**Toy quadcopter with WiFi camera**

**Who and why**
- Beginners, from older children up, who want to fly indoors or on a calm day and see the flight on a phone.
- We sell it under our own brand and have it made under contract. It sits at the cheap end of our range, so cost decides most arguments.

**Goals**
- Live 640 x 480 picture to a phone by WiFi.
- 9 minutes in hover on one charge.
- Lifts 10 g of add-ons beside its camera.
- Control reach of 30 m in the open.
- The pilot can tell front from rear in dim light.

**Limits**
- At most 360 x 360 x 100 mm, ready to fly.
- At most 150 g with battery and camera.
- Dry use only.

**Battery**
- It must take our range's pack: 25.5 x 45 x 9 mm, 16 g, 3.7 V, 600 mAh, on a lead with a two-pole plug of 2.0 mm pitch, rated 9 A.
- The pack is charged outside the craft, in our existing charger.
- Draw in hover: 13 W.
- Customers change the pack without tools, with less than 10 N from a thumb.

**Knocks and safety**
- After a bump into a flat wall at 1 m/s the rotors should still turn.
- After a landing at 1 m/s on a hard floor the camera should be unharmed.
- A blocked rotor must not overheat anything. Electric toy safety to EN 62115.

**Spares**
- Propellers and other parts that break in crashes are changed at home with one small screwdriver.

**Volume**
- 100,000 a year. Processes and suppliers are open.

---

**What 13 W has to lift**

The pack holds 3.7 V x 0.6 Ah = 2.2 Wh. Nine minutes at 13 W takes 1.95 Wh, or 88% of it, so hover must be efficient. My mass budget is 113 g. Shells with 0.9 mm walls push the estimate to about 130 g, still to be weighed, so I size the rotors for 130 g, or 0.32 N each.

**Large propellers, geared down**

The cheapest drive puts a small propeller straight on each motor. Ideal hover power rises as the diameter falls. Going from 135 to 55 mm multiplies it by 2.5, so 13 W becomes about 30 W and the pack lasts little more than 4 minutes. I take 135 mm.

Such a propeller needs an estimated 3.3 mN m at 4,900 rpm. A 7 x 20 mm coreless motor gives 0.63 mN m per ampere, so direct drive would take 5.2 A. Its stall current is only 3.7 V / 0.69 ohm = 5.4 A. A gear stage is therefore needed: 10 and 64 teeth of module 0.3, 6.4 to 1, on 11.1 mm centres.

At 90% gear efficiency the rotor has 4.0 mN m continuously and 5.8 mN m at peak. At 1.7 A the winding drops 1.2 V, which leaves 68% of the 55,000 rpm no-load speed, or about 5,900 rpm at the rotor. Thrust goes with speed squared: (5,900 / 4,900)² = 1.4 times the weight. With 10 g added, 1.3 remains. The margin shrinks as the cell empties.

**An X that fits the box**

The rotors stand on a 166 mm square, which leaves 31 mm between neighbouring discs. With its guards the craft is 323 mm wide. The same rotors in a plus layout would measure 235 + 2 x 79 = 393 mm. Drawn in to 360 mm, that layout leaves only 8 mm between discs and puts an arm in front of the lens.

Diagonal pairs turn the same way and neighbours turn opposite ways, so differences in speed give pitch, roll and yaw. The propellers come in two hands, moulded in PP, which bends in a knock. Their pitch falls from about 16 degrees near the root to 9.5 at the tip.

**One moulding sets each gear mesh**

The teeth have only 0.05 mm of thinning for backlash. If motor and spindle sat in different pieces, the fit of those pieces would change the mesh. One ABS holder therefore carries the motor's socket and both spindle bushes.

The spindle is a 1.96 mm steel shaft in two oil-filled bronze bushes, about 15 mm apart between centres. An acetal seat moulded over its top carries the propeller on a flat. The acetal gear is pushed on a flat below and held by an E-clip. Groove and seat set 0.3 mm of end play, so no press fit has to set it. The nylon pinion is pressed on the motor's shaft and is wider than the gear, so the end play never shortens their contact.

**Two thin shells**

At 100,000 a year, injection moulding suits every plastic piece. The body is two ABS shells that part at a flat seam 46 mm above the floor. Each is fed in the middle, equally far from the four pods. The path to a pod's tip is at least 132 mm, nearly 150 times the 0.9 mm wall, so I don't go thinner. Drafted walls and openings that the two mould halves can form keep slides out of the tools.

The lower shell carries the drives, board and battery. The upper shell's posts press the holders down, and a pip in each hood stops the motor from rising. The arms' flanks are slotted for air. Orange lamps in front and green ones behind show which way the craft points.

**Guards that help at low speed**

Each ABS guard has three struts and a rim that spans 48 degrees to either side of the arm. A flat wall against any side touches at 45 degrees, so it meets rims before blades. The rim stands 9 mm outside the blade tips, and the struts pass them about 5 mm away.

I estimate that 2.5 N brings a guard onto the blade. At about 9 mm of travel on the rim, that absorbs 1/2 x 2.5 N x 9 mm = 0.011 J, the energy of 130 g at 0.4 m/s. A 1 m/s bump carries 0.065 J. A guard stiff enough for that would add mass at the worst lever. As drawn, harder bumps stop a rotor, and the electronics protect its motor. Rim and struts must move out 16 mm at the same stiffness, to absorb 1/2 x 2.5 N / 9 mm x (25 mm)² = 0.087 J, as a craft at the 150 g limit brings 0.075 J; that makes it 355 mm wide and a little heavier. But 25 mm of travel takes 6.9 N. I estimate that this stresses the struts to about 55 MPa, while ABS yields at about 40, and lifts them some 12 mm, with only 11 mm to the blades above. The struts' path, section and material have to be worked out, and then their bend has to be tested.

**Battery, door and camera in one stack**

The battery bay is 56 mm long and the camera, over its lens bezel, 53 mm. In line they need 109 mm, and the body is 73 mm long between the arms. Side by side they fit, but both then sit off the middle. I stack them: battery in the belly, door below it, camera hung on the door.

The door swings 104 degrees, until the camera lies on the skid, and the pack drops out. Its latch is a moulded tongue, 20 mm long, 1.8 mm thick and 8.9 mm deep. With ABS at 2.2 GPa it gives about 3.6 N/mm at its tip. The barb overlaps its ledge by 0.9 mm, so 3 to 4 N frees it. The slit closes after 1.7 mm, at a strain of 1.5 x 1.8 x 1.7 / 20² = 1.1%.

Two PP skids hold the camera 12.4 mm off the floor. The lens looks 10 degrees down.

**Current, stall and leads**

The cell gives 3.5 A in hover and about 7 A at full throttle. A blocked motor would take 5.4 A, so the controller holds each motor to 2 A and cuts a jammed one within 15 ms. Four motors at that limit, with camera and lamps, take 8.5 A, just inside the plug's 9 A. The switch works the gates of two main transistors, so it carries almost no current. The pack's own protection circuit must pass 8.5 A, so if a motor's transistor failed closed, that circuit would let a blocked rotor draw 5.4 A, or 20 W. Each motor therefore has its own quick fuse on the flight board. It carries 2 A and opens within 5 s at 4 A, which a stall at 5.4 A exceeds. But copper gains about 0.39% in resistance per kelvin, so a winding 90 K hotter draws less than 4 A even at 3.7 V, and the fuse may then not open. Its opening time must be worked out against the winding's heating, also on a low cell. If it is too slow, the controller must be able to open the main transistor as well. For all else the pack's circuit is the last guard.

AWG 20 leads feed the board. A motor pair and a lamp pair run down opposite sides of each arm, through slotted ribs that keep them off the screw bosses. Only the camera's lead crosses a hinge. It unplugs at the belly.

**Assembly and repair**

Each drive is built on its holder: bushes, spindle, motor with pinion, gear, clip. Lenses, light boards, switch, camera socket and drives go into the lower shell, then the flight board, then the upper shell. Skids, battery, door, guards and propellers follow.

All 38 screws are the same 1.4 x 5 mm tapping type. A propeller or guard comes off with one screw and a skid with two. A new motor means opening the body.

**Check against the brief**

- Size: met, 323 x 323 x 88 mm over the guards, and 355 x 355 x 88 mm once they are wider, within 360 x 360 x 100 mm.
- Mass: not shown yet. The estimate of about 130 g is over my 113 g budget and under the 150 g limit, but leaves out the wider guards; to be weighed with them.
- 13 W in hover: 3.7 V x 3.5 A = 13 W on paper; to be tested.
- 9 minutes: 0.6 Ah / 3.5 A gives 10 minutes from a full, new cell; to be tested.
- 10 g of add-ons: 1.3 times the weight in lift at 3.7 V; to be tested on a low cell.
- Picture: met, by a 640 x 480 module with a WiFi board.
- Reach of 30 m: to be tested, since control and video share 2.4 GHz.
- Front and rear: orange and green lamps; visibility to be tested.
- Battery: fit met, with about 0.5 mm to spare on each side, and no tools needed. The pack comes out for the existing charger. The latch should free at about 4 N, against the 10 N allowed; its force and the pull on the battery plug are to be tested.
- Wall at 1 m/s: missed. The guard reaches the blade at about 0.4 m/s.
- Landing at 1 m/s: to be tested. The camera has 12.4 mm to the floor at rest.
- Blocked rotor: to be tested, also with a motor's transistor failed closed. The stall's 5.4 A is above the 4 A that opens the fuse only while the winding is cool; whether it opens before the winding overheats must be worked out first.
- EN 62115: to be tested, including whether a door without a tool lock suits the age grade, which the buyer has yet to set. If it doesn't, the door needs a screw, and that conflicts with changing the pack without tools.
- Dry use: met as a limit of use; the vented body keeps no water out.
- Spares: met for propellers, guards, skids and camera. The camera's two screws lie under the battery, and a plain foam pad would have to be peeled off the door to reach them, so the pad is notched over both. Motors, gears and spindles need the body opened; whether customers manage that at home with the one screwdriver is to be tested.
- Cost: not costed.

The model that follows still lacks the wider guards. It can't be released before they are in.

design.py (build123d, millimetres) builds the pieces and their assembly, and ends with product, the parts list, where each made piece names the folder of its shop programs. Its other words: bodies: what moves as one, the first standing still; joins: how the copies of a body hold; joints: a tree, each at 0 in the pose drawn; after: joints that move first; holds_by: the pair that keeps a setting, or hand, or load; lifted: off the floor for this move; stops: copies that meet at the end of a range; couples: gears, screws, belts and cables; cables: drawn only; order: each copy with the way it comes from, and how far; show: about six seconds of the product at work; comes_out: pulls right out; limbs: a latch, tab or flap that bends as part of its piece; yearly: how many are made in a year; spec: the ratings, loads, sizes and flows of such a product; turn: leaves its place by turning; drives: what moves each axis; tools: tool points with their payload; balances: it walks, flies, swims or balances. Part 1 of 2:

FILE: design.py
"""Toy quadcopter with a WiFi camera: four geared rotors in a moulded X shell."""

import math
from functools import cache

from build123d import *


# ---- Layout. Heights are above the floor, and the lens looks along -y.
# In an arm's frame x runs out along the arm; a pod's frame is the same, with its origin on the rotor's axis.
ROTOR_PITCH = 166
REACH = ROTOR_PITCH / math.sqrt(2)
ARM_ANGLES = (315, 45, 135, 225)  # front left, rear left, rear right, front right
BLADE_ANGLES = (46.5, 135.5, 47, 141)
SEAM, BELLY, POD_TOP, POD_BOTTOM, DECK = 46, 31, 54, 40, 63
WALL = 0.9  # the thinnest ABS that fills these shells
DRAFT = 0.8

# ---- Skin: stations along one flank, from the waist to the pod's tip
POD_R, POD_TOP_R, POD_BOTTOM_R = 15.2, 11, 14
POD_TURNS = (90, 60, 30, 0)
on_pod = lambda r, *more: [(REACH + r * math.cos(math.radians(a)), r * math.sin(math.radians(a)), *more) for a in POD_TURNS]
RIM = [(25.8, 25.8), (33, 20.8), (42, 17.6), (52, 15.4), (62, 13.7), (72, 12.1), (83, 10.6), (92, 10), (100, 11), (108.5, 13.7), *on_pod(POD_R)]
# Where the flank ends: x, y, z, and how full the flank is, across and up
TOP_EDGE = [(19.1, 19.1, DECK, 0.88, 0.8), (27, 13, 62.4, 0.87, 0.8), (38, 8.2, 61.4, 0.86, 0.8), (50, 5, 60.3, 0.86, 0.8), (61, 3, 59.2, 0.87, 0.83),
            (71.5, 1.6, 57.9, 0.9, 0.9), (83, 1.2, 56.2, 0.92, 0.96), (92, 1.8, 54.8, 0.94, 1), (101, 4.5, POD_TOP, 0.95, 1), (110, 8.9, POD_TOP, 0.94, 1),
            *on_pod(POD_TOP_R, POD_TOP, 0.93, 1)]
RIDGE = [(36.3, 64.4), (41, 63.8), (47, 62.9), (54, 61.8), (62.5, 60.2), (72, 58.3), (83, 56.3), (92, 54.8), (101, POD_TOP)]
FACET_STEP, FACET_STEP_W = (0, 0.3, 0.4, 0.4, 0.4, 0.3), (0.2, 0.5)  # how far the facets stand above the flank at each station; its width at the waist and along the arm
BELLY_EDGE = [(21.6, 21.6, BELLY, 0.76, 0.68), (30, 15.6, BELLY, 0.78, 0.7), (40, 11, BELLY, 0.8, 0.75), (50, 7.2, BELLY, 0.84, 0.82), (60.5, 5.5, 34, 0.87, 0.88),
              (71, 5.2, 37.4, 0.88, 0.92), (83, 5.6, 39.3, 0.88, 0.92), (92, 6.6, POD_BOTTOM, 0.88, 0.9), (100.3, 8.8, POD_BOTTOM, 0.85, 0.8),
              (109, 12.3, POD_BOTTOM, 0.82, 0.7), *on_pod(POD_BOTTOM_R, POD_BOTTOM, 0.8, 0.65)]
BELLY_FLAT_TO, BELLY_POD_FROM = 3, 7  # the stations between which the keel rises
DOME_R, DOME_RISE = 26.4, 5
# Motor cap, in the pod's frame: z, centre, half length, half width
CAP = [(52.3, -15.4, 13.6, 7.6), (54.6, -13.1, 9.4, 6.4), (57, -11.8, 6.9, 5.9), (60, -11.3, 5.9, 5.6), (63.7, -11.1, 5.4, 5.4)]
CAP_FACE, CAP_EDGE_R, CAP_DIMPLE_X, CAP_DIMPLE = -9, 0.7, -12.4, (2, 0.2)
CAP_SLOT_X, CAP_SLOT_W, CAP_SLOT_REACH, CAP_SLOT_TOP = -13.4, 1.8, 6.6, 59.3
VENT_COUNT, VENT_STEP, VENT_AT, VENT_SIZE, VENT_SLANT = 4, (3, -0.45), (49, 13), (4.8, 1.4), 118

# ---- Guard, in the pod's frame
GUARD_R, GUARD_Z, GUARD_SPAN, STRUT_ANGLE, INNER_ARC_R = 77.8, 85, 48, 36, 50.5
GUARD_BASE_H, GUARD_BAND, GUARD_SCREW_X, GUARD_PEG = 3.3, 2, 13.3, (3.2, 8.1)
GUARD_BOSS_D, GUARD_PEG_BOSS_D, GUARD_HOOK, GUARD_HOOK_FROM = 4.8, 3.8, 1.8, 41
# Strut's centre line: radius, z, width, depth
STRUT = [(12, 55.7, 2.8, 3.1), (24, 55.8, 2.5, 3.9), (37, 56.2, 2.3, 3.7), (INNER_ARC_R, 57.1, 2.2, 3.4), (60, 58.5, 2.1, 3.2), (67, 61.8, 2, 2.8),
         (72, 67.8, 2, 2.4), (75.3, 76.5, 1.9, 2), (76.7, GUARD_Z, 1.9, 1.9)]
INNER_ARC_SECTION = (2.4, 2)
GUARD_RIM = [(0, 1.9, 4.2), (12, 1.9, 4), (24, 1.8, 3.3), (36, 1.8, 2.6), (GUARD_HOOK_FROM, 1.7, 2.3), (GUARD_SPAN, 1.4, 1.7)]  # angle, thickness, height

# ---- Propeller
PROP_D, HUB_D, HUB_BOTTOM, HUB_TOP, PROP_TIP_R = 135, 5.5, 59.3, 73.4, 3.5
# Blade's sections: radius, leading edge (y, z), trailing edge (y, z), camber, thickness
BLADE = [(0, 5.5, 72.1, -5.5, 72.1, 0.3, 1.4), (6, 7, 72.7, -8, 69.9, 0.8, 1.3), (13.3, 7, 72.8, -13.2, 66.8, 1.4, 1.1), (30, 6.6, 72.9, -11.2, 68.1, 1.2, 0.9),
         (50, 6.2, 73, -8.6, 69.7, 0.9, 0.8), (68, 5.8, 73, -6.2, 71, 0.6, 0.8)]
BLADE_PLAN = [(0, 4.7), (5, 6.6), (66.3, 5.3), (PROP_D / 2, -5.6), (13.3, -12.7), (4.6, -5.4), (0, -4.7)]
BLADE_LAND = 0.7
MOUTH_D, MOUTH_DEPTH, MOUTH_LEAD_IN = 4.7, 0.6, 1.2  # the hub's mouth clears the gate's vestige on the seat

# ---- Skid
LEG_Y, LEG_TOP_X, LEG_LEAN, LEG_BEND_R, RUNNER_D = 38, 34.3, 8.5, 5.5, 4.4
LEG_TOP_SECTION, LEG_FOOT_SECTION = (3.6, 6.8), (4, 5.4)
RUNNER_BOW, RUNNER_WAIST = (51.3, 24), 46
SKID_PEG, SKID_SCREW, SKID_PAD_W, SKID_PAD_T = (24.6, 26), (28.6, 31.4), 5.4, 2.4

# ---- Drive
MODULE, PINION_TEETH, GEAR_TEETH, SHIFT, BACKLASH, DEDENDUM = 0.3, 10, 64, 0.2, 0.05, 1.4
CENTRES = MODULE * (PINION_TEETH + GEAR_TEETH) / 2
RATIO = GEAR_TEETH / PINION_TEETH
MOTOR_D, MOTOR_L, MOTOR_SHAFT_D, MOTOR_SHAFT_L, MOTOR_Z = 7, 20, 1, 5, 41.4  # 720 coreless motor
PINION_Z, PINION_W, PINION_BORE = 37.1, 3.2, 0.97
GEAR_Z, GEAR_W, GEAR_HUB_D, GEAR_HUB_H, GEAR_RIM_R, GEAR_HOLES, GEAR_HOLE_D, GEAR_HOLE_R = 37.4, 2.4, 4.4, 2.9, 8.2, 6, 3.6, 5.2
BUSH_BORE, BUSH_D, BUSH_L, BUSH_FLANGE_D, BUSH_FLANGE_T = 2, 3, 2.5, 4, 0.5
CLIP_GROOVE_D, CLIP_D, CLIP_T, CLIP_GAP = 1.5, 4, 0.4, 1.3  # DIN 6799 1.5
JOURNAL_D, SHAFT_TOP, SHAFT_END, SHAFT_CHAMFER, GROOVE_W, GEAR_FIT = 1.96, 65, 1.1, 0.2, 0.8, 0.02
END_PLAY, PRESS, CRUSH, MOTOR_CRUSH, CRUSH_RIBS, CRUSH_RIB_W = 0.3, 0.05, 0.2, 0.15, 3, 0.8
TOWER_D, TOWER_BORE, TOWER_TOP = 5.2, 2.7, 58.4
TOWER_BOTTOM = GEAR_Z + GEAR_HUB_H + END_PLAY / 2 + BUSH_FLANGE_T
SEAT_Z = TOWER_TOP + BUSH_FLANGE_T + END_PLAY / 2
SEAT_D, SEAT_TOP, SEAT_FLAT, SEAT_FLAT_Z = 3.6, 70, 1.4, 65
RING_R, RING_TAIL_R, RING_BOTTOM, ROOF_Z, FLANGE, DRIVE_WALL = 12.8, 6.8, 36.3, 42.2, 0.8, WALL
SOCKET_D, SOCKET_TOP, SOCKET_GRIP, SOCKET_LIP_D = 9.2, 49, 6.4, 4.6
ROOF_HOLES, ROOF_HOLE_D, ROOF_HOLE_R = (0, 120, 240), 7.5, 7.5
TAIL_SCREW_X, TAIL_COMB_X, TAIL_END, TAIL_W, TAIL_TOP, PIP_H = -21.4, -24.6, -25.3, 4.2, 47, 0.35  # the holder's tail is screwed to the lower shell
POST_TIP = ROOF_Z + DRIVE_WALL + PIP_H - CRUSH / 2  # the upper shell's posts crush a pip each on the holder's roof

# ---- Screws and bosses
SCREW_D, SCREW_L, PILOT_D, CLEAR_D, HEAD_ROOM_D, SCREW_SEAT = 1.4, 5, 1.1, 1.6, 3, 1
BOSS_D, TUBE_D, SPIGOT, PEG_D, PEG_BOSS_D, PLAY, SLIP = 3.1, 5.2, 1, 1.7, 3.7, 0.1, 0.2
ARM_SCREWS = [(55.5, 0, SEAM + 1.5), (96, 5.4, SEAM), (96, -5.4, SEAM)]  # x, y, and the height at which the bosses meet
WAIST_SCREWS = [(s * 28.5, 0, SEAM + 1.5) for s in (1, -1)]
LEAD_SLOT_W, LEAD_SLOT_H, COMB_SLOT_Y, COMB_TOP = 1, 3, 4, 45.6  # slots that keep the arms' leads away from the bosses

# ---- Lamps
LAMP_X, LAMP_L, LAMP_W, LAMP_SEAT, LAMP_DEPTH, LAMP_SLOPE, LENS_WALL, LENS_FLANGE = 75.5, 22, 9, 41.3, 5.6, 10, 1, 1
STRIP_L, STRIP_W, STRIP_T, STRIP_POSTS, STRIP_PAD = LAMP_L - 0.6, LAMP_W - 0.6, 0.8, (71, 82), (-7.6, 1.6)
STRIP_TOP = LAMP_SEAT + LENS_WALL + STRIP_T
BELLY_VENT_AT, BELLY_VENT_STEP, BELLY_VENT_SIZE, BELLY_VENT_SLANT = (54.8, 9.7), (3.2, -0.3), (3.8, 1.4), 125

# ---- Battery bay and door
CELL, CELL_Y, CELL_PLAY = (25.5, 45, 9), -4.3, 0.6  # a 902543 pouch with its protection strip and tape
PAD, PAD_R, PAD_NOTCH_W, PAD_SQUEEZE = (22, 37, 2), 2, 3.6, 0.65
BAY_HALF, BAY_FRONT, BAY_REAR, BAY_RIBS, CELL_STOP, DOOR_T, DOOR_GAP = 17.5, -27.5, 28.5, (-21.5, 13), (-4, 8), 1, 0.4
DOOR_TOP = BELLY + DOOR_T
CELL_Z = DOOR_TOP + PAD[2] - PAD_SQUEEZE
BAY_ROOF = CELL_Z + CELL[2]
ROOF_SLOTS = [(-12.5, 12.5, -24, -4.5), (-12.5, 12.5, 4.5, 16.5), (1, 16.5, 21, 27.6)]  # x0, x1, y0, y1; the battery lead drops through the last
ROOF_BAR, SPRUE_D = (6, 2), 3.2  # the sprue's stub stands in the middle, on a thicker bar that leads the melt out
SPRUE_DRILL_D, SPRUE_GAP, DRILL_POINT = 4, 2, 0.3  # the stub is drilled back, clear of the flight board and its gyro; a drill's point is 0.3 d long
HINGE_X, HINGE_Z, PIVOT_D, KNUCKLE, HOOK, HOOK_T, HOOK_LIP = 20.8, 29.1, 1.8, (10.5, 14), (14.2, 18.2), 1, 0.55
LATCH_ROOT, LATCH_TIP, LATCH_T, LATCH_H, LATCH_SLIT, BARB_W, BARB, LATCH_SWING = -13, 7, 1.8, 3.9, 1.7, 3, 0.9, 4.9
LATCH_HEEL, LEDGE_TOP, BARB_Z, THUMB_TAB, DOOR_SWING = 5, BELLY + 1, BELLY + 1.2, (29, 5), 104
LATCH_RIB_T, LATCH_RIB_END, LATCH_WEB = 1.05, 12, 1.8
SOCKET_WALL = 0.6
PLUG_AT, PLUG, PLUG_OUT = (2.5, 24.4, 35.2), (6, 4.4, 7), 5.5  # two poles, 2.0 mm pitch; the mated pair lies behind the cell, on its leads
JACK_X, JACK, JACK_Z, JACK_OUT = 21, (3.4, 5.6, 6), BELLY + WALL, 3.9  # three poles, 1.25 mm pitch
SWITCH, SWITCH_Y, KNOB, KNOB_Z, SWITCH_TRAVEL = (8.6, 4.6, 4.5), 31.9, 2, 44.4, 2

# ---- Flight board
BOARD, BOARD_R, BOARD_T, BOARD_Z, BOARD_HOLES, BOARD_HOLE_D = 38, 2, 0.8, 48.5, 31, 2.1
MOTOR_SOCKET, MOTOR_PINS, LAMP_SOCKET, SMALL_PINS = (15.6, 8.6), 2, (9.2, 16.2), 1.25  # JST PH and Molex PicoBlade
SWITCH_PINS = 1.5  # JST ZH, so that the switch's plug fits no other socket
CAMERA_SOCKET, SWITCH_SOCKET, BATTERY_PADS, AERIAL_PAD = (16.2, 0), (-16.2, 0), (2.3, 16), (0, -16.8)
VOLTS, WINDING_OHMS, MOTOR_LIMIT, MOTOR_FUSE = 3.7, 0.69, 2, 2  # the controller holds each motor to so many amperes, and its fuse is rated for them

# ---- Camera
CASE_W, CASE_FRONT, CASE_REAR, CASE_BOTTOM, CASE_SEAM, CASE_CORNER_R, CASE_BELLY_R, CASE_TOP_R = 25, -21.8, 25, 12.4, 22, 5.5, 4.5, 2
COLLAR_D, COLLAR_FRONT, LENS_TILT = 15.6, -23.8, 10
BEZEL_D, BEZEL_Y, BEZEL_AHEAD, BEZEL_BEHIND, LENS_D, EAR_D, EAR_REACH, EAR_BACK = 12, -22.8, 4.4, 6.2, 6, 2, 8.8, 4.8
WIFI, WIFI_Y, CASE_SCREWS, MOUNT_SCREWS = (19, 31, 0.8), 5.5, (-5.5, 12.5), (-12.5, 19)
CUP_D, CUP_H, CRADLE_T = 5.2, 1.4, 1.2
SENSOR, SENSOR_RIB_Y, COLLAR_PLAY, COLLAR_RIB_ANGLE = (6.5, 4.5), 2.2, 0.3, 40  # the module's square body and the ribs that clock it
MOUNT_SEAT = BELLY - CUP_H + 1.1
CASE_WALL, CASE_VENTS, CASE_VENT, CASE_LEAD_Y, LEAD_GRIP = 1.1, (-12, -9, -6), (4, 1.2), 13, (2.6, 0.6)

ARMS = [Rot(0, 0, a) for a in ARM_ANGLES]
PODS = [arm * Pos(REACH, 0, 0) for arm in ARMS]
ROTORS = [Pos(pod.position) * Rot(0, 0, angle) for pod, angle in zip(PODS, BLADE_ANGLES)]
SHELL_SCREWS = [tuple((arm * Pos(*s)).position) for arm in ARMS for s in ARM_SCREWS] + WAIST_SCREWS
CORNERS = [(1, -1), (1, 1), (-1, 1), (-1, -1)]  # in the order of the arms
LOW = (Align.CENTER, Align.CENTER, Align.MIN)


# ---------------------------------------------------------------- Features with draft

def post(x, y, d, tip, root, draft=DRAFT):
    """A boss, peg or cored hole: d across at its tip, and wider toward its root."""
    wide = d / 2 + abs(root - tip) * math.tan(math.radians(draft))
    plane = Plane((x, y, tip), z_dir=(0, 0, root - tip))
    return Solid.make_cone(d / 2, wide, abs(root - tip), plane) if draft else Solid.make_cylinder(d / 2, abs(root - tip), plane)


def drafted(face, root, tip, draft=DRAFT):
    """The face at height root, drawn to height tip and narrowing on the way."""
    solid = Solid.extrude_taper(face, (0, 0, abs(tip - root)), draft) if draft else Solid.extrude(face, (0, 0, abs(tip - root)))
    return Pos(0, 0, root) * (solid if tip > root else solid.mirror(Plane.XY))


def rib(x0, x1, y0, y1, tip, root, draft=DRAFT):
    """A rib or pocket of that plan at its tip, and wider toward its root."""
    more = 2 * abs(root - tip) * math.tan(math.radians(draft))
    return drafted(Pos((x0 + x1) / 2, (y0 + y1) / 2) * Face.make_rect(abs(x1 - x0) + more, abs(y1 - y0) + more), root, tip, draft)


def well(x, y, size, wall, tip, root, draft=DRAFT):
    """The seat of a socket of that size or, with a wall, the collar round it."""
    return rib(x - size[0] / 2 - wall, x + size[0] / 2 + wall, y - size[1] / 2 - wall, y + size[1] / 2 + wall, tip, root, draft)


def comb(x, ys, top, root):
    """A cross rib with a slot for a pair of leads at each y."""
    half = max(ys) + LEAD_SLOT_W / 2 + WALL + 0.1
    slits = [rib(x - 1, x + 1, y - LEAD_SLOT_W / 2, y + LEAD_SLOT_W / 2, top - LEAD_SLOT_H, top + 1) for y in ys]
    return rib(x - WALL / 2, x + WALL / 2, -half, half, top, root, 0.5).cut(*slits)


def rod(start, way, d, length):
    return Solid.make_cylinder(d / 2, length, Plane(start, z_dir=way))


def oblong(length, width):
    with BuildSketch() as sketch:
        SlotOverall(length, width)
    return sketch.face()


def teardrop(more=0):
    """The plan of a drive: round the gear, with a tail round the motor."""
    big, small = RING_R + more, RING_TAIL_R + more
    sin = (big - small) / CENTRES
    cos = math.sqrt(1 - sin * sin)
    a, b = (-big * sin, big * cos), (-CENTRES - small * sin, small * cos)
    c, d = (b[0], -b[1]), (a[0], -a[1])
    outline = [Edge.make_three_point_arc(d, (big, 0), a), Edge.make_line(a, b), Edge.make_three_point_arc(b, (-CENTRES - small, 0), c), Edge.make_line(c, d)]
    return Face(Wire(outline))


def oval(centre, heading, side, width, depth):
    """A rod's section: width lies along side."""
    return Wire([Edge.make_ellipse(width / 2, depth / 2, Plane(centre, x_dir=side, z_dir=heading))])


def at_each(places, *solids):
    return [place * solid for place in places for solid in solids]


# ---------------------------------------------------------------- The skin of the two shells

def rates(points, steps):
    """The slope of a smooth curve at each station: square to the two planes of symmetry at its ends, and level where its height stands still."""
    slopes = [(b - a) / h for a, b, h in zip(points, points[1:], steps)]
    found = [Vector(1, -1, 0).normalized() * slopes[0].length]
    for p, q, g, h in zip(slopes, slopes[1:], steps, steps[1:]):
        mean = (p * h + q * g) / (g + h)
        found.append(Vector(mean.X, mean.Y, 2 * p.Z * q.Z / (p.Z + q.Z) if p.Z * q.Z > 1e-9 else 0))
    return found + [Vector(0, -slopes[-1].length, 0)]


def spans(points, steps):
    """That curve as one cubic Bezier span from each station to the next."""
    slopes = rates(points, steps)
    return [[a, a + p * h / 3, b - q * h / 3, b] for a, b, p, q, h in zip(points, points[1:], slopes, slopes[1:], steps)]


@cache
def skin(side, inset=0):
    """The X above (1) or below (-1) the seam, inset by a wall for the room inside. A flank is swept along three guides: rim, shoulder and edge."""
    rows, up = (TOP_EDGE if side > 0 else BELLY_EDGE), Vector(0, 0, side)
    rim, edge = [Vector(x, y, SEAM) for x, y in RIM], [Vector(*row[:3]) for row in rows]
    shoulder = [Vector(e.X + (r.X - e.X) * full, e.Y + (r.Y - e.Y) * full, SEAM + (e.Z - SEAM) * high) for r, e, (*_, full, high) in zip(rim, edge, rows)]
    steps = [(b - a).length for a, b in zip(rim, rim[1:])]
    low = [(s - r).cross(t).normalized() * side for r, s, t in zip(rim, shoulder, rates(rim, steps))]
    high = [(e - s).cross(t).normalized() * side for s, e, t in zip(shoulder, edge, rates(edge, steps))]
    rim = [p - Vector(n.X, n.Y, 0) * inset / (1 - n.Z**2) for p, n in zip(rim, low)]
    shoulder = [p - (m + n) * inset / (1 + m.dot(n)) for p, m, n in zip(shoulder, low, high)]
    edge = [p - (n + up) * inset / (1 + n.dot(up)) for p, n in zip(edge, high)]
    guides = [spans(points, steps) for points in (rim, shoulder, edge)]

    first, last = (0, len(RIDGE) - 1) if side > 0 else (BELLY_FLAT_TO, BELLY_POD_FROM)
    flank = [Face.make_bezier_surface(list(patch)) for patch in zip(*guides)]
    brink = guides[2][first:last]
    if side > 0:
        spine = [Vector(x, 0, z - inset * 1.04) for x, z in RIDGE[:-1]] + [Vector(edge[last].X, 0, edge[last].Z)]
        spine = [[a, a + (b - a) / 3, b - (b - a) / 3, b] for a, b in zip(spine, spine[1:])]
        # A small step lifts the facets above the flank, and fades out at the waist and the neck
        shifts = [Vector(-1, -1) * FACET_STEP_W[0], *(Vector(0, -FACET_STEP_W[1], rise) for rise in FACET_STEP[1:] + (0,) * len(edge))]
        brink = spans([p + shift for p, shift in zip(edge, shifts)], steps)[:last]
        flank += [Face.make_bezier_surface(list(patch)) for patch in zip(guides[2], brink)]
    else:
        spine = [[Vector(p.X, 0, p.Z) for p in span] for span in brink]
    flank += [Face.make_bezier_surface(list(patch)) for patch in zip(brink, spine)]

    both = lambda shapes: [*shapes, *(shape.mirror(Plane.XZ) for shape in shapes)]
    curves = lambda some: [Edge.make_bezier(*span) for span in some]
    neck = [spine[-1][-1], brink[-1][-1], edge[last]] if side > 0 else [spine[-1][-1], edge[last]]
    arm = both(flank) + [Face(Wire(both([*(Edge.make_line(a, b) for a, b in zip(neck, neck[1:])), *curves(guides[2][last:])])))]
    if side > 0:
        waist = brink[0][0]
        across = Vector(waist.X, -waist.Y, waist.Z)
        arm.append(Face(Wire.make_polygon([waist, spine[0][0], across])))
        middle = [Edge.make_line(waist, across)]
    else:
        middle = both([*curves(guides[2][:first]), Edge.make_line(edge[first], spine[0][0])])
    lids = [Face(Wire(at_each(ARMS, *outline))) for outline in (middle, both(curves(guides[0])))]
    return Solid(Shell(at_each(ARMS, *arm) + lids)).fix()


def dome(inset=0):
    ball = (DOME_R**2 + DOME_RISE**2) / (2 * DOME_RISE)
    centre, r = DECK + DOME_RISE - ball, DOME_R + 1
    foot = centre + math.sqrt((ball - inset) ** 2 - r * r)
    with BuildPart() as part:
        with BuildSketch(Plane.XZ):
            with BuildLine():
                RadiusArc((0, centre + ball - inset), (r, foot), ball - inset)
                Polyline((r, foot), (r - 3, foot - 2), (0, foot - 2), (0, centre + ball - inset))
            make_face()
        revolve(axis=Axis.Z)
    return Rot(0, 0, 30) * part.part


def motor_cap(inset=0):
    """The hood over a motor, open toward the rotor."""
    rows = [(z - inset * down, x, a - inset, b - inset) for (z, x, a, b), down in zip(CAP, (1, 0.7, 0.4, 0.2, 1))]
    with BuildPart() as part:
        add(Solid.make_loft([oval((x, 0, z), (0, 0, 1), (1, 0, 0), 2 * a, 2 * b) for z, x, a, b in rows]))
        if not inset:
            fillet(part.faces().sort_by(Axis.Z)[-1].edges(), CAP_EDGE_R)
            add(post(CAP_DIMPLE_X, 0, CAP_DIMPLE[0] / 2, CAP[-1][0] - CAP_DIMPLE[1], CAP[-1][0] + 0.1, 68), mode=Mode.SUBTRACT)
        split(bisect_by=Plane((CAP_FACE, 0, CAP[-1][0]), z_dir=(-1, 0, -0.035)))
    return part.part


def slots(at, step, size, slant, count, root, tip):
    """A row of vent slots in each flank of an arm."""
    row = [Pos(at[0] + k * step[0], at[1] + k * step[1]) * Rot(0, 0, slant) * drafted(oblong(*size), root, tip, 0.6) for k in range(count)]
    return row + [slot.mirror(Plane.XZ) for slot in row]


# ---------------------------------------------------------------- Upper shell

@cache
def upper_form():
    with BuildPart() as part:
        add(skin(1))
        add([dome(), *at_each(PODS, motor_cap())])
        add(at_each(PODS, post(GUARD_SCREW_X, 0, BOSS_D - 0.1, POD_TOP, SEAM + 3.5)))
    return part.part


@cache
def upper_bosses():
    """Screw bosses, the guards' sockets, and what holds down the drives, motors, light boards and switch"""
    with BuildPart() as part:
        add([post(x, y, BOSS_D, z, DECK, 0.55) for x, y, z in SHELL_SCREWS if z > SEAM])
        add([post(x, y, BOSS_D, z, POD_TOP + 3) for x, y, z in SHELL_SCREWS if z == SEAM])
        add([post(x, y, PILOT_D, z + SCREW_L - SCREW_SEAT + 1.5, z, 0) for x, y, z in SHELL_SCREWS], mode=Mode.SUBTRACT)
        add(at_each(PODS, *[post(GUARD_PEG[0], s * GUARD_PEG[1], PEG_BOSS_D, POST_TIP, POD_TOP) for s in (1, -1)]))
        add(at_each(PODS, post(GUARD_SCREW_X, 0, BOSS_D, SEAM + 3, POD_TOP)))
        add(at_each(ARMS, *[post(x, 0, PEG_D, STRIP_TOP, DECK) for x in STRIP_POSTS]))
        add(at_each(PODS, post(-CENTRES - 0.6, 0, PEG_D, MOTOR_Z + MOTOR_L + 0.3, CAP[-1][0] - WALL / 2)))
        add(rib(-WALL / 2, WALL / 2, SWITCH_Y - 1.5, SWITCH_Y + 5, SEAM, DECK))
    return part.part


@cache
def cap_slots():
    return at_each(PODS, rib(CAP_SLOT_X - CAP_SLOT_W / 2, CAP_SLOT_X + CAP_SLOT_W / 2, -CAP_SLOT_REACH, CAP_SLOT_REACH, CAP_SLOT_TOP, POD_TOP - 2.5))


@cache
def upper_room():
    with BuildSketch() as keyhole:
        Circle(TOWER_D / 2 + 0.6)
        half = SOCKET_D / 2 + 0.5
        Polygon((0, 2), (-5.5, half), (CAP_FACE - 1, half), (CAP_FACE - 1, -half), (-5.5, -half), (0, -2), align=None)
    with BuildPart() as part:
        add(skin(1, WALL))
        add([dome(WALL), *at_each(PODS, motor_cap(WALL))])
        add(at_each(PODS, drafted(keyhole.face(), POD_TOP - 2, POD_TOP, 0)))
        add(cap_slots())
        add(upper_bosses(), mode=Mode.SUBTRACT)
    return part.part


@cache
def upper_openings():
    vents = slots(VENT_AT, VENT_STEP, VENT_SIZE, VENT_SLANT, VENT_COUNT, DECK - 4, SEAM + 1)
    pegs = [post(GUARD_PEG[0], s * GUARD_PEG[1], PEG_D - 0.05, POST_TIP, POD_TOP + 1, 0.6) for s in (1, -1)]
    return at_each(ARMS, *vents) + at_each(PODS, *pegs, post(GUARD_SCREW_X, 0, PILOT_D, SEAM + 3, POD_TOP + 1, 0))


@cache
def hold_downs():
    """What of the bosses reaches below the seam."""
    with BuildPart() as part:
        add(upper_bosses())
        split(bisect_by=Plane.XY.offset(SEAM), keep=Keep.BOTTOM)
    return part.part


def make_upper_shell():
    with BuildPart() as shell:
        add(upper_form())
        add(upper_room(), mode=Mode.SUBTRACT)
        add(hold_downs())
        add(upper_openings(), mode=Mode.SUBTRACT)
    return shell.part



SKID_PEGS = [(sx * SKID_PEG[0], sy * SKID_PEG[1]) for sx, sy in CORNERS]
SKID_SCREWS = [(sx * SKID_SCREW[0], sy * SKID_SCREW[1]) for sx, sy in CORNERS]
BOARD_SCREWS = [(sx * BOARD_HOLES / 2, sy * BOARD_HOLES / 2) for sx, sy in CORNERS]
LAMPS = [arm * Pos(LAMP_X, 0, 0) for arm in ARMS]
TAIL_SCREWS = [tuple((pod * Pos(TAIL_SCREW_X, 0, ROOF_Z)).position) for pod in PODS]
CRADLE_R = PIVOT_D / 2 + PLAY
BAY_LEAN = (BAY_ROOF - BELLY) * math.tan(math.radians(DRAFT))


def bay(wall=0):
    half = BAY_HALF - BAY_LEAN + wall
    return rib(-half, half, BAY_FRONT + BAY_LEAN - wall, BAY_REAR - BAY_LEAN + wall, BAY_ROOF + wall, BELLY - 1)


@cache
def lower_form():
    """The skin, with two hooks for the door's pivots. They open toward the bay, so the shut door can't leave them."""
    r, top = CRADLE_R + HOOK_T, BELLY - HINGE_Z + WALL / 2
    with BuildPart() as hooks:
        with BuildSketch(Plane.XZ.offset(-HOOK[0])):
            with Locations((HINGE_X, HINGE_Z)):
                Polygon((-r + 0.1, -r), (r - 0.7, -r), (r, 0.7 - r), (r + 0.2, top), (0, top), (0, 0), (-r, 0), align=None)
        mirror(extrude(amount=HOOK[1] - HOOK[0], dir=(0, 1, 0)), Plane.XZ)
    with BuildPart() as part:
        add(skin(-1))
        add(hooks.part)
    return part.part


@cache
def lower_bosses():
    half, depth, high = (size / 2 for size in SWITCH)
    with BuildPart() as part:
        add([bay(WALL), *(post(x, y, BOSS_D + 0.2, BOARD_Z, BELLY) for x, y in BOARD_SCREWS)])
        add([post(x, y, TUBE_D, z + SPIGOT, BELLY) for x, y, z in SHELL_SCREWS])
        add([post(x, y, BOSS_D, BELLY + SCREW_L - 1, BELLY) for x, y in SKID_SCREWS])
        add([post(x, y, PEG_BOSS_D + PLAY, BELLY + 3, BELLY) for x, y in SKID_PEGS])
        add(at_each(LAMPS, drafted(oblong(LAMP_L + 2.4, LAMP_W + 2.4), BELLY, LAMP_SEAT)))
        add(at_each(PODS, drafted(teardrop(FLANGE + 1.6), POD_BOTTOM, ROOF_Z, 0)))
        add(at_each(PODS, rib(TAIL_END, -CENTRES - RING_TAIL_R, -ARM_SCREWS[1][1] + 1, ARM_SCREWS[1][1] - 1, ROOF_Z, POD_BOTTOM)))
        add(at_each(ARMS, comb(ARM_SCREWS[0][0], (COMB_SLOT_Y, -COMB_SLOT_Y), COMB_TOP, BELLY)))
        add(rib(-BAY_HALF, BAY_HALF, -ROOF_BAR[0] / 2, ROOF_BAR[0] / 2, BAY_ROOF + ROOF_BAR[1], BAY_ROOF))
        add(post(0, 0, SPRUE_D, BOARD_Z, BAY_ROOF))
        add(well(JACK_X, 0, JACK, WALL + SLIP, JACK_Z + JACK[2] / 2, BELLY))
        add([rib(s * (half - 0.5), s * (half + 1), BAY_REAR - 0.3, SWITCH_Y + 6, SEAM - 0.5, BELLY) for s in (1, -1)])
        # Seats and pilot holes
        add(well(JACK_X, 0, JACK, SLIP / 2, JACK_Z, JACK_Z + JACK[2]), mode=Mode.SUBTRACT)
        add([post(x, y, BOSS_D + SLIP, z, z + SPIGOT + 1) for x, y, z in SHELL_SCREWS], mode=Mode.SUBTRACT)
        add([post(x, y, PILOT_D, BOARD_Z - SCREW_L + BOARD_T - 0.7, BOARD_Z, 0) for x, y in BOARD_SCREWS], mode=Mode.SUBTRACT)
        add(rib(-half - SLIP / 2, half + SLIP / 2, BAY_REAR + WALL - 0.2, SWITCH_Y + depth + SLIP / 2, SEAM - 2 * high, SEAM + 1), mode=Mode.SUBTRACT)
    return part.part


@cache
def lower_notches():
    """What the core forms through the walls: the latch's ledge, the slot of the switch's knob, and the cradles and lips of the hooks."""
    reach = (KNOB + SWITCH_TRAVEL) / 2 + 2 * SLIP
    mouth, lip, top = -CRADLE_R - HOOK_T - 0.1, HOOK_LIP - CRADLE_R, BELLY - HINGE_Z + WALL + 0.5
    with BuildPart() as cradles:
        with BuildSketch(Plane.XZ.offset(-HOOK[0])):
            with Locations((HINGE_X, HINGE_Z)):
                Polygon((mouth, -CRADLE_R - 0.1), (-CRADLE_R - 0.1, lip), (0, lip), (CRADLE_R, 0), (CRADLE_R + 0.05, top), (mouth, top), align=None)
                Circle(CRADLE_R)
        mirror(extrude(amount=HOOK[1] - HOOK[0], dir=(0, 1, 0)), Plane.XZ)
    return [rib(-BAY_HALF - WALL - 1, -BAY_HALF + 0.3, LATCH_TIP - BARB_W - 1, LATCH_TIP + 1, LEDGE_TOP, BAY_ROOF + WALL + 1),
            rib(-reach, reach, SWITCH_Y + 2, SWITCH_Y + 6, KNOB_Z - KNOB / 2 - 0.3, SEAM), *cradles.solids()]


@cache
def lower_room():
    with BuildPart() as part:
        add(skin(-1, WALL))
        add(lower_bosses(), mode=Mode.SUBTRACT)
        add(lower_notches())
    return part.part


@cache
def tall_bosses():
    """What of the bosses stands above the seam."""
    with BuildPart() as part:
        add(lower_bosses())
        split(bisect_by=Plane.XY.offset(SEAM), keep=Keep.TOP)
    return part.part


@cache
def bay_pocket():
    """The bay, less the ribs that locate the cell and stop the door, with the slots in its roof."""
    side, end = CELL[0] / 2 + CELL_PLAY, CELL_Y + CELL[1] / 2 + CELL_PLAY
    with BuildPart() as part:
        add(bay())
        add([rib(sx * side, sx * (BAY_HALF + 1), y - WALL / 2, y + WALL / 2, DOOR_TOP, BAY_ROOF + 1) for sx in (1, -1) for y in BAY_RIBS], mode=Mode.SUBTRACT)
        add(rib(*CELL_STOP, end, end + WALL, BAY_ROOF - 4, BAY_ROOF + 1), mode=Mode.SUBTRACT)
        add([rib(*slot, BAY_ROOF + WALL, BAY_ROOF - 0.5) for slot in ROOF_SLOTS])
    return part.part


@cache
def lower_openings():
    under = BELLY - 1
    heads = [post(x, y, HEAD_ROOM_D, z - SCREW_SEAT, under).fuse(post(x, y, CLEAR_D, z, z - SCREW_SEAT, 0)) for x, y, z in SHELL_SCREWS + TAIL_SCREWS]
    skids = [post(x, y, PILOT_D, BELLY + SCREW_L - 1, under, 0) for x, y in SKID_SCREWS] + [post(x, y, PEG_D + SLIP, BELLY + 3, under, 0) for x, y in SKID_PEGS]
    jack = well(JACK_X, 0, JACK, SLIP - SOCKET_WALL, JACK_Z, BELLY - 0.5)  # its socket stands on a ledge round this hole
    lamp = drafted(oblong(LAMP_L + 0.4, LAMP_W + 0.4), under, LAMP_SEAT)
    drive = drafted(teardrop(0.15), POD_BOTTOM - 1, ROOF_Z)
    vents = slots(BELLY_VENT_AT, BELLY_VENT_STEP, BELLY_VENT_SIZE, BELLY_VENT_SLANT, VENT_COUNT, under, SEAM - 1)
    return [bay_pocket(), jack, *heads, *skids, *at_each(LAMPS, lamp), *at_each(PODS, drive), *at_each(ARMS, *vents)]


def make_lower_shell():
    with BuildPart() as shell:
        add(lower_form())
        add(lower_room(), mode=Mode.SUBTRACT)
        add(tall_bosses())
        add(lower_openings(), mode=Mode.SUBTRACT)
        with Locations((0, 0, BOARD_Z - SPRUE_GAP)):
            Cylinder(SPRUE_DRILL_D / 2, SPRUE_GAP, align=LOW, mode=Mode.SUBTRACT)
            Cone(0, SPRUE_DRILL_D / 2, DRILL_POINT * SPRUE_DRILL_D, align=(Align.CENTER, Align.CENTER, Align.MAX), mode=Mode.SUBTRACT)
    return shell.part


# ---------------------------------------------------------------- Battery door

DOOR_HALF = BAY_HALF - DOOR_GAP


def make_battery_door():
    r = BELLY - HINGE_Z - PLAY
    tongue = (-DOOR_HALF, -DOOR_HALF + LATCH_T)
    with BuildPart() as door:
        with BuildSketch(Plane.XY.offset(BELLY)):
            with Locations((0, (BAY_FRONT + BAY_REAR) / 2)):
                RectangleRounded(2 * DOOR_HALF, BAY_REAR - BAY_FRONT - 2 * DOOR_GAP, 1)
        extrude(amount=DOOR_T)
        # A slit frees the tongue; the plate is thicker round its end
        add(rib(tongue[1], -PAD[0] / 2 - 0.1, LATCH_ROOT - LATCH_HEEL, LATCH_ROOT + 3, DOOR_TOP + 1, DOOR_TOP, 0))
        with BuildSketch(Plane.XY.offset(BELLY)):
            Polygon((tongue[1], LATCH_ROOT), (tongue[1] + LATCH_SLIT, LATCH_ROOT), (tongue[1] + LATCH_SLIT, LATCH_TIP + 1.2), (-BAY_HALF, LATCH_TIP + 1.2),
                    (-BAY_HALF, LATCH_TIP), (tongue[1], LATCH_TIP), align=None)
            with Locations((tongue[1] + LATCH_SLIT / 2, LATCH_ROOT)):
                Circle(LATCH_SLIT / 2)
        extrude(amount=LATCH_H, mode=Mode.SUBTRACT)
        # Two cups locate the camera, and keep its screws' heads away from the cell
        add([post(0, y, CUP_D, BELLY - CUP_H, BELLY) for y in MOUNT_SCREWS])
        add([post(0, y, HEAD_ROOM_D, MOUNT_SEAT, DOOR_TOP) for y in MOUNT_SCREWS], mode=Mode.SUBTRACT)
        add([post(0, y, CLEAR_D, BELLY - CUP_H, MOUNT_SEAT, 0) for y in MOUNT_SCREWS], mode=Mode.SUBTRACT)
        # Spring tongue, with a barb above and a thumb tab below. About 4 N free it; then the slit closes and stops it, at 1.1% strain.
        add(rib(*tongue, LATCH_ROOT - LATCH_HEEL, LATCH_TIP, BELLY + LATCH_H, DOOR_TOP, 0))
        with BuildSketch(Plane.XZ.offset(-LATCH_TIP)):
            Polygon((tongue[0], BARB_Z), (tongue[0], BELLY + LATCH_H), (-BAY_HALF - BARB, BARB_Z + 0.4), (-BAY_HALF - BARB, BARB_Z), align=None)
        extrude(amount=BARB_W)
        # The tab turns round the slit's end and runs back as a rib, which leads the barb's load into the plate
        front, web, brink = LATCH_TIP - THUMB_TAB[0], LATCH_ROOT - LATCH_SLIT / 2 - LATCH_WEB, tongue[1] + LATCH_SLIT
        with BuildSketch(mode=Mode.PRIVATE) as hairpin:
            Polygon((tongue[0], front), (tongue[1], front), (tongue[1], web), (brink + LATCH_RIB_T, web), (brink + LATCH_RIB_T, LATCH_RIB_END), (brink, LATCH_RIB_END),
                    (brink, LATCH_ROOT), (tongue[1], LATCH_ROOT), (tongue[1], LATCH_TIP), (tongue[0], LATCH_TIP), align=None)
            with Locations((tongue[1] + LATCH_SLIT / 2, LATCH_ROOT)):
                Circle(LATCH_SLIT / 2, mode=Mode.SUBTRACT)
        add(drafted(hairpin.face(), BELLY, BELLY - THUMB_TAB[1]))
        foot = door.edges().filter_by(Axis.X).group_by(Axis.Z)[0].sort_by(Axis.Y)
        chamfer([foot[0], foot[-1]], THUMB_TAB[1] - 1)
        fillet(door.edges().filter_by(Axis.X).group_by(Axis.Z)[0].sort_by(Axis.X)[:2].sort_by(Axis.Y)[-1], 1.5)
        fillet(door.edges().sort_by_distance((brink + LATCH_RIB_T, 0, BELLY))[0], DOOR_T / 2)
        # Knuckles, each with a stub pivot that snaps into its hook. The door opens until the camera lies on the skid.
        edge = DOOR_HALF - HINGE_X
        with BuildSketch(Plane.XZ.offset(-KNUCKLE[1])):
            with Locations((HINGE_X, HINGE_Z)):
                Circle(r)
                Polygon((0, r), (edge, r), (edge, r + 0.6), (edge - 2.4, r + 0.6), (edge - 2.4, r), (-r, -0.6), (0, -0.6), align=None)
        mirror(extrude(amount=KNUCKLE[1] - KNUCKLE[0]), Plane.XZ)
        pivot = turned([(PIVOT_D / 2, KNUCKLE[1]), (PIVOT_D / 2, HOOK[1] - 0.7), (PIVOT_D / 2 - 0.3, HOOK[1] - 0.4)])
        add([Pos(HINGE_X, 0, HINGE_Z) * Rot(90 * s, 0, 0) * pivot for s in (1, -1)])
    return door.part


def make_battery_pad():
    with BuildPart() as pad:
        with BuildSketch():
            RectangleRounded(PAD[0], PAD[1], PAD_R)
            # A notch at each end leaves the camera's screw open to the driver
            with Locations((0, PAD[1] / 2), (0, -PAD[1] / 2)):
                SlotOverall(PAD[1] - (MOUNT_SCREWS[1] - MOUNT_SCREWS[0]) + PAD_NOTCH_W, PAD_NOTCH_W, rotation=90, mode=Mode.SUBTRACT)
        extrude(amount=PAD[2])
    return pad.part



def make_motor_holder():
    roof_top, motor, r = ROOF_Z + DRIVE_WALL, -CENTRES, CRUSH_RIB_W / 2
    with BuildPart() as crush_rib:
        for z, reach in ((MOTOR_Z - 0.2, r), (MOTOR_Z + SOCKET_GRIP, r), (SOCKET_TOP - 0.4, r - 0.3)):
            with BuildSketch(Plane.XY.offset(z)):
                RegularPolygon(reach, 4)
        loft(ruled=True)
    with BuildPart() as holder:
        add(drafted(teardrop(), ROOF_Z, RING_BOTTOM))
        fillet(holder.faces().sort_by(Axis.Z)[0].edges(), 0.4)
        add(drafted(teardrop(-DRIVE_WALL), RING_BOTTOM, ROOF_Z), mode=Mode.SUBTRACT)
        add(drafted(teardrop(FLANGE), ROOF_Z, roof_top, 0))
        with BuildSketch(Plane.XY.offset(ROOF_Z)):
            with Locations([Rot(0, 0, a) * Pos(ROOF_HOLE_R, 0) for a in ROOF_HOLES]):
                Circle(ROOF_HOLE_D / 2)
        extrude(amount=DRIVE_WALL, mode=Mode.SUBTRACT)
        add([post(0, 0, TOWER_D, TOWER_TOP, roof_top), post(0, 0, TOWER_D + 0.2, TOWER_BOTTOM, ROOF_Z)])
        add([post(motor, 0, SOCKET_D, SOCKET_TOP, roof_top), post(motor, 0, SOCKET_D, MOTOR_Z - DRIVE_WALL, ROOF_Z)])
        add(rib(motor + MOTOR_D / 2 + 0.5, -TOWER_D / 2 + 0.5, -DRIVE_WALL / 2, DRIVE_WALL / 2, SOCKET_TOP - 0.5, roof_top))
        add([post(GUARD_PEG[0], s * GUARD_PEG[1], PEG_D - 0.3, roof_top + 2, roof_top) for s in (1, -1)])
        add([post(GUARD_PEG[0] + PEG_BOSS_D / 2 - 0.5, s * GUARD_PEG[1], 0.1, roof_top + PIP_H, roof_top, 45) for s in (1, -1)])
        # Tail: a boss for the screw from below, a rib to the motor's socket, and a slot for the motor's leads
        add(rib(TAIL_END, motor - RING_TAIL_R, -TAIL_W / 2, TAIL_W / 2, roof_top, ROOF_Z, 0))
        add([post(TAIL_SCREW_X, 0, BOSS_D, TAIL_TOP, roof_top), comb(TAIL_COMB_X, (0,), TAIL_TOP + LEAD_SLOT_H, roof_top)])
        add(rib(TAIL_COMB_X, motor - MOTOR_D / 2 - 0.5, -DRIVE_WALL / 2, DRIVE_WALL / 2, TAIL_TOP, roof_top))
        add(post(TAIL_SCREW_X, 0, PILOT_D, TAIL_TOP, ROOF_Z, 0), mode=Mode.SUBTRACT)
        # Bores of the tower and of the motor's socket, each with a lead-in
        seat, bore = (BUSH_D - PRESS) / 2, (MOTOR_D + PLAY) / 2
        tower = [(seat + 0.2, TOWER_BOTTOM), (seat, TOWER_BOTTOM + 0.3), (seat, TOWER_BOTTOM + BUSH_L + 0.2), (TOWER_BORE / 2 - 0.15, TOWER_BOTTOM + BUSH_L + 0.2),
                 (TOWER_BORE / 2, TOWER_TOP - BUSH_L - 0.2), (seat, TOWER_TOP - BUSH_L - 0.2), (seat, TOWER_TOP - 0.3), (seat + 0.1, TOWER_TOP)]
        socket = [(SOCKET_LIP_D / 2, MOTOR_Z - DRIVE_WALL), (SOCKET_LIP_D / 2, MOTOR_Z), (bore, MOTOR_Z), (bore + 0.08, SOCKET_TOP - 0.3), (bore + 0.16, SOCKET_TOP)]
        add([turned(tower), Pos(motor, 0, 0) * turned(socket)], mode=Mode.SUBTRACT)
        # The socket has draft and clears the motor; the can is pushed in by hand and crushes the edges of straight V ribs, which stand clear of the webs
        with Locations((motor, 0, 0)), PolarLocations((MOTOR_D - MOTOR_CRUSH) / 2 + r, CRUSH_RIBS, start_angle=90):
            add(crush_rib.part)
    return holder.part


def turned(profile):
    """The solid of revolution about z inside a profile of (radius, z)."""
    outline = [(0, 0, profile[0][1]), *((r, 0, z) for r, z in profile), (0, 0, profile[-1][1])]
    return Solid.revolve(Face(Wire.make_polygon(outline)), 360, Axis.Z)


def teeth(count, shift):
    """Involute teeth, 20 degrees, the first of them on +x."""
    pressure, pitch_r = math.radians(20), MODULE * count / 2
    base, tip, root = pitch_r * math.cos(pressure), pitch_r + MODULE * (1 + shift), pitch_r - MODULE * (DEDENDUM - shift)
    involute = lambda a: math.tan(a) - a
    thick = MODULE * (math.pi / 2 + 2 * shift * math.tan(pressure)) - BACKLASH
    half = lambda r: thick / (2 * pitch_r) + involute(pressure) - involute(math.acos(min(base / r, 1)))
    start = max(base, root)
    at = lambda r, side, k=0: Vector(r, 0).rotate(Axis.Z, 360 * k / count + side * math.degrees(half(r)))
    tooth = [Edge.make_three_point_arc(at(start, side), at((start + tip) / 2, side), at(tip, side)) for side in (-1, 1)]
    tooth += [Edge.make_line(at(root, side), at(start, side)) for side in (-1, 1) if start > root]
    tooth += [Edge.make_line(at(tip, -1), at(tip, 1)), Edge.make_line(at(root, 1), at(root, -1, 1))]
    return Face(Wire(at_each([Rot(0, 0, 360 * k / count) for k in range(count)], *tooth)))


def make_main_gear():
    with BuildPart() as gear:
        extrude(teeth(GEAR_TEETH, -SHIFT), GEAR_W, dir=(0, 0, 1))
        with Locations((0, 0, WALL)):
            Cylinder(GEAR_RIM_R, GEAR_W, align=LOW, mode=Mode.SUBTRACT)
        Cylinder(GEAR_HUB_D / 2, GEAR_HUB_H, align=LOW)
        with PolarLocations(GEAR_HOLE_R, GEAR_HOLES):
            Cylinder(GEAR_HOLE_D / 2, WALL, align=LOW, mode=Mode.SUBTRACT)
        # A finger's push fit on the shaft's end, with a flat for the torque and a lead-in
        bore = (JOURNAL_D - GEAR_FIT) / 2
        add(turned([(bore, 0), (bore, GEAR_HUB_H - 0.3), (bore + 0.3, GEAR_HUB_H)]), mode=Mode.SUBTRACT)
        add(rib(-bore, bore, SHAFT_FLAT, bore + 0.4, GEAR_HUB_H - 0.3, 0, 0))
    return gear.part


def make_pinion():
    with BuildPart() as pinion:
        extrude(teeth(PINION_TEETH, SHIFT), PINION_W, dir=(0, 0, 1))
        add(turned([(PINION_BORE / 2, 0), (PINION_BORE / 2, PINION_W - 0.3), (PINION_BORE / 2 + 0.15, PINION_W)]), mode=Mode.SUBTRACT)
    return pinion.part


# The shaft's origin is at its lower end. Both ends are alike: a groove and a flat, for clip and gear below, and to key the seat above.
SHAFT_Z = GEAR_Z - SHAFT_END
SHAFT_L, SHAFT_FLAT, FLAT_L = SHAFT_TOP - SHAFT_Z, CLIP_GROOVE_D / 2 + 0.02, SHAFT_END + GEAR_HUB_H - 0.2
GROOVE_Z = SHAFT_END - CLIP_T  # the clip lies on the groove's outer wall, and the gear on the clip
GROOVES = [(GROOVE_Z, GROOVE_Z + GROOVE_W), (SHAFT_L - GROOVE_Z - GROOVE_W, SHAFT_L - GROOVE_Z)]
FLATS = [(0, FLAT_L), (SHAFT_L - FLAT_L, SHAFT_L)]


def shaft_profile(d=JOURNAL_D):
    end = JOURNAL_D / 2 - SHAFT_CHAMFER
    return [(end, 0), (d / 2, d / 2 - end), (d / 2, SHAFT_L - d / 2 + end), (end, SHAFT_L)]


def make_rotor_shaft():
    with BuildPart() as shaft:
        add(turned(shaft_profile()))
        with BuildSketch(Plane.XZ):
            with Locations([(CLIP_GROOVE_D / 2, z) for z, _ in GROOVES]):
                Rectangle(JOURNAL_D, GROOVE_W, align=Align.MIN)
        revolve(axis=Axis.Z, mode=Mode.SUBTRACT)
        with Locations([(0, SHAFT_FLAT, z) for z, _ in FLATS]):
            Box(JOURNAL_D, JOURNAL_D, FLAT_L, align=(Align.CENTER, Align.MIN, Align.MIN), mode=Mode.SUBTRACT)
    return shaft.part


def seat_form(play=0):
    """The propeller's seat and, with play, its socket in the hub: round, with a flat that carries the torque."""
    r = SEAT_D / 2 + play
    with BuildPart() as part:
        add(post(0, 0, 2 * r - 0.1, SEAT_TOP, SEAT_Z, 0.55))
        add(rib(-r - 1, r + 1, SEAT_FLAT + play, r + 1, SEAT_FLAT_Z + 3 * play, SEAT_TOP + 1), mode=Mode.SUBTRACT)
    return part.part


def make_propeller_seat():
    """Moulded over the shaft's end, so that it fills groove and flat."""
    with BuildPart() as seat:
        add(seat_form())
        add([Pos(0, 0, SHAFT_Z) * make_rotor_shaft(), post(0, 0, PILOT_D, SHAFT_TOP, SEAT_TOP, 0)], mode=Mode.SUBTRACT)
    return seat.part


# ---------------------------------------------------------------- Propellers

def camber_line(row, rise=0, edge=0):
    """Leading edge, crown and trailing edge of a blade's section."""
    r, y0, z0, y1, z1, camber, _ = row
    return [Vector(r, y0, z0 + edge), Vector(r, (y0 + y1) / 2, (z0 + z1) / 2 + camber + rise), Vector(r, y1, z1 + edge)]


def aerofoil(row):
    top, under = (camber_line(row, s * row[-1] / 2, s * BLADE_LAND / 2) for s in (1, -1))
    return Wire([Edge.make_three_point_arc(*top), Edge.make_line(top[2], under[2]), Edge.make_three_point_arc(*under[::-1]), Edge.make_line(under[0], top[0])])


def blade_rows():
    """The blade's sections, with more of them between root and tip, so that the loft runs fair."""
    rows = BLADE[:3]
    for a, b in zip(BLADE[2:], BLADE[3:]):
        rows += [tuple((p + q) / 2 for p, q in zip(a, b)), b]
    return rows

@cache
def make_propeller_a():
    """Turns anticlockwise, seen from above."""
    with BuildSketch(Plane.XY.offset(HUB_BOTTOM)) as plan:
        Polygon(*BLADE_PLAN[::-1], align=None)
        fillet(plan.vertices().filter_by(lambda v: v.X > PROP_D / 4), PROP_TIP_R)
        fillet(plan.vertices().filter_by(lambda v: 1 < v.X < PROP_D / 4), 2)
    with BuildPart() as blade:
        add(Solid.make_loft([aerofoil(row) for row in blade_rows()]))
        extrude(plan.sketch, HUB_TOP - HUB_BOTTOM + 2, dir=(0, 0, 1), mode=Mode.INTERSECT)
    with BuildPart() as propeller:
        add(post(0, 0, HUB_D, HUB_BOTTOM, HUB_TOP))
        with PolarLocations(0, 2):
            add(blade.part)
        add([seat_form(PLAY / 2), post(0, 0, HEAD_ROOM_D, SEAT_TOP + SCREW_SEAT, HUB_TOP + 1), post(0, 0, CLEAR_D, SEAT_TOP, HUB_TOP, 0)], mode=Mode.SUBTRACT)
        mouth = HUB_BOTTOM + MOUTH_DEPTH
        add(turned([(MOUTH_D / 2, HUB_BOTTOM), (MOUTH_D / 2, mouth), (SEAT_D / 2, mouth + MOUTH_LEAD_IN)]), mode=Mode.SUBTRACT)
    return propeller.part


def make_propeller_b():
    with BuildPart() as propeller:
        add(make_propeller_a().mirror(Plane.YZ))
    return propeller.part


# ---------------------------------------------------------------- Guard

def between(table, at):
    """The row of a table at a value of its first column."""
    a, b = next((a, b) for a, b in zip(table, table[1:]) if at <= b[0] + 1e-9)
    return [p + (q - p) * (at - a[0]) / (b[0] - a[0]) for p, q in zip(a[1:], b[1:])]


def strut_line():
    return Edge.make_spline([Vector(r, 0, z) for r, z, *_ in STRUT], [Vector(1, 0, 0), Vector(0.14, 0, 1).normalized()])


def hook(angle):
    """How far the rim curls up toward its ends."""
    return GUARD_HOOK * (max(abs(angle) - GUARD_HOOK_FROM, 0) / (GUARD_SPAN - GUARD_HOOK_FROM)) ** 2


def make_guard():
    line, base_top = strut_line(), POD_TOP + GUARD_BASE_H
    sizes = [(r, w, d) for r, _, w, d in STRUT]
    strut = Solid.make_loft([oval(line @ (k / 16), line % (k / 16), (0, 1, 0), *between(sizes, (line @ (k / 16)).X)) for k in range(17)])
    ring = lambda angle, r, z, width, depth: Rot(0, 0, angle) * oval((r, 0, z), (0, 1, 0), (1, 0, 0), width, depth)
    turns = [GUARD_SPAN * k / 21 for k in range(-21, 22)]
    rim = Solid.make_loft([ring(a, GUARD_R, GUARD_Z + hook(a), *between(GUARD_RIM, abs(a))) for a in turns])
    arc = Solid.revolve(Face(ring(-STRUT_ANGLE, INNER_ARC_R, STRUT[3][1], *INNER_ARC_SECTION)), 2 * STRUT_ANGLE, Axis.Z)
    knee = (STRUT[0][0] + 0.3) * Vector(math.cos(math.radians(STRUT_ANGLE)), math.sin(math.radians(STRUT_ANGLE)))
    pegs = [(GUARD_PEG[0], s * GUARD_PEG[1]) for s in (1, -1)]
    with BuildPart() as guard:
        with BuildSketch(Plane.XY.offset(POD_TOP)):
            for s in (1, -1):
                SlotArc(Edge.make_three_point_arc((GUARD_PEG[0], s * GUARD_PEG[1]), (knee.X, s * knee.Y), (GUARD_SCREW_X, 0)), GUARD_BAND)
            with Locations((GUARD_SCREW_X, 0)):
                Circle(GUARD_BOSS_D / 2)
            with Locations(pegs):
                Circle(GUARD_PEG_BOSS_D / 2)
        extrude(amount=GUARD_BASE_H)
        add([Rot(0, 0, k * STRUT_ANGLE) * strut for k in (-1, 0, 1)])
        add([arc, rim])
        add([post(x, y, PEG_D - 0.02, POD_TOP - 4, POD_TOP, 0.6) for x, y in pegs])
        add([post(GUARD_SCREW_X, 0, HEAD_ROOM_D, POD_TOP + SCREW_SEAT, base_top + 1), post(GUARD_SCREW_X, 0, CLEAR_D, POD_TOP - 1, base_top, 0)], mode=Mode.SUBTRACT)
    return guard.part


# ---------------------------------------------------------------- Skid, in its place on the +x side

def leg_line():
    """Top of a leg, and the start, middle and end of its bend into the runner."""
    lean, z = math.radians(LEG_LEAN), RUNNER_D / 2
    knee_z = z + LEG_BEND_R * (1 - math.sin(lean))
    knee = Vector(LEG_TOP_X + (BELLY - knee_z) * math.tan(lean), LEG_Y, knee_z)
    centre = knee + Vector(math.cos(lean), 0, math.sin(lean)) * LEG_BEND_R
    middle = centre - Vector(math.cos(lean / 2 + math.pi / 4), 0, math.sin(lean / 2 + math.pi / 4)) * LEG_BEND_R
    return Vector(LEG_TOP_X, LEG_Y, BELLY), knee, middle, Vector(centre.X, LEG_Y, z)


def make_skid():
    top, knee, middle, foot = leg_line()
    down, side = (knee - top).normalized(), Vector(0, 1, 0)
    bend = Edge.make_three_point_arc(knee, middle, foot)
    bow, waist, back = Vector(*RUNNER_BOW, foot.Z), Vector(RUNNER_WAIST, 0, foot.Z), Vector(0, RUNNER_BOW[1] / 3, 0)
    toe = Edge.make_bezier(foot, foot + Vector(4.5, 0, 0), bow + back, bow)
    wave = Edge.make_bezier(bow, bow - back, waist + back, waist)
    runner = [(toe, k / 6) for k in range(6)] + [(wave, k / 8) for k in range(9)]
    mix = lambda a, b, t: [p + (q - p) * t for p, q in zip(a, b)]
    round_bar = (RUNNER_D, RUNNER_D)
    rows = [(top + (knee - top) * t, down, side, mix(LEG_TOP_SECTION, LEG_FOOT_SECTION, t)) for t in (k / 8 for k in range(-1, 8))]
    rows += [(bend @ t, bend % t, side, mix(LEG_FOOT_SECTION, round_bar, t)) for t in (0, 1 / 3, 2 / 3)]
    rows += [(line @ t, line % t, Vector(0, 0, 1).cross(line % t), round_bar) for line, t in runner]
    flip = lambda v: Vector(v.X, -v.Y, v.Z)
    rows += [(flip(at), -flip(heading), flip(across), size) for at, heading, across, size in rows[-2::-1]]
    with BuildSketch() as plan:  # the pad under the belly
        SlotCenterPoint(((SKID_PEG[0] + SKID_SCREW[0]) / 2, (SKID_PEG[1] + SKID_SCREW[1]) / 2), SKID_SCREW, SKID_PAD_W)
        SlotCenterPoint(((SKID_SCREW[0] + LEG_TOP_X - 1.2) / 2, (SKID_SCREW[1] + LEG_Y - 0.2) / 2), SKID_SCREW, SKID_PAD_W - 0.4)
        mirror(about=Plane.XZ)
    with BuildPart() as skid:
        add(Solid.make_loft([oval(at, heading, heading.cross(across), *size[::-1]) for at, heading, across, size in rows]))
        add([drafted(pad, BELLY + 1, BELLY - SKID_PAD_T) for pad in plan.faces()])
        split(bisect_by=Plane.XY.offset(BELLY), keep=Keep.BOTTOM)
        add([post(SKID_PEG[0], s * SKID_PEG[1], PEG_D - 0.05, BELLY + 2.5, BELLY) for s in (1, -1)])
        add([post(SKID_SCREW[0], s * SKID_SCREW[1], CLEAR_D, BELLY, BELLY - SKID_PAD_T, 0) for s in (1, -1)], mode=Mode.SUBTRACT)
        add([post(SKID_SCREW[0], s * SKID_SCREW[1], HEAD_ROOM_D, BELLY - SCREW_SEAT, BELLY - SKID_PAD_T) for s in (1, -1)], mode=Mode.SUBTRACT)
    return skid.part
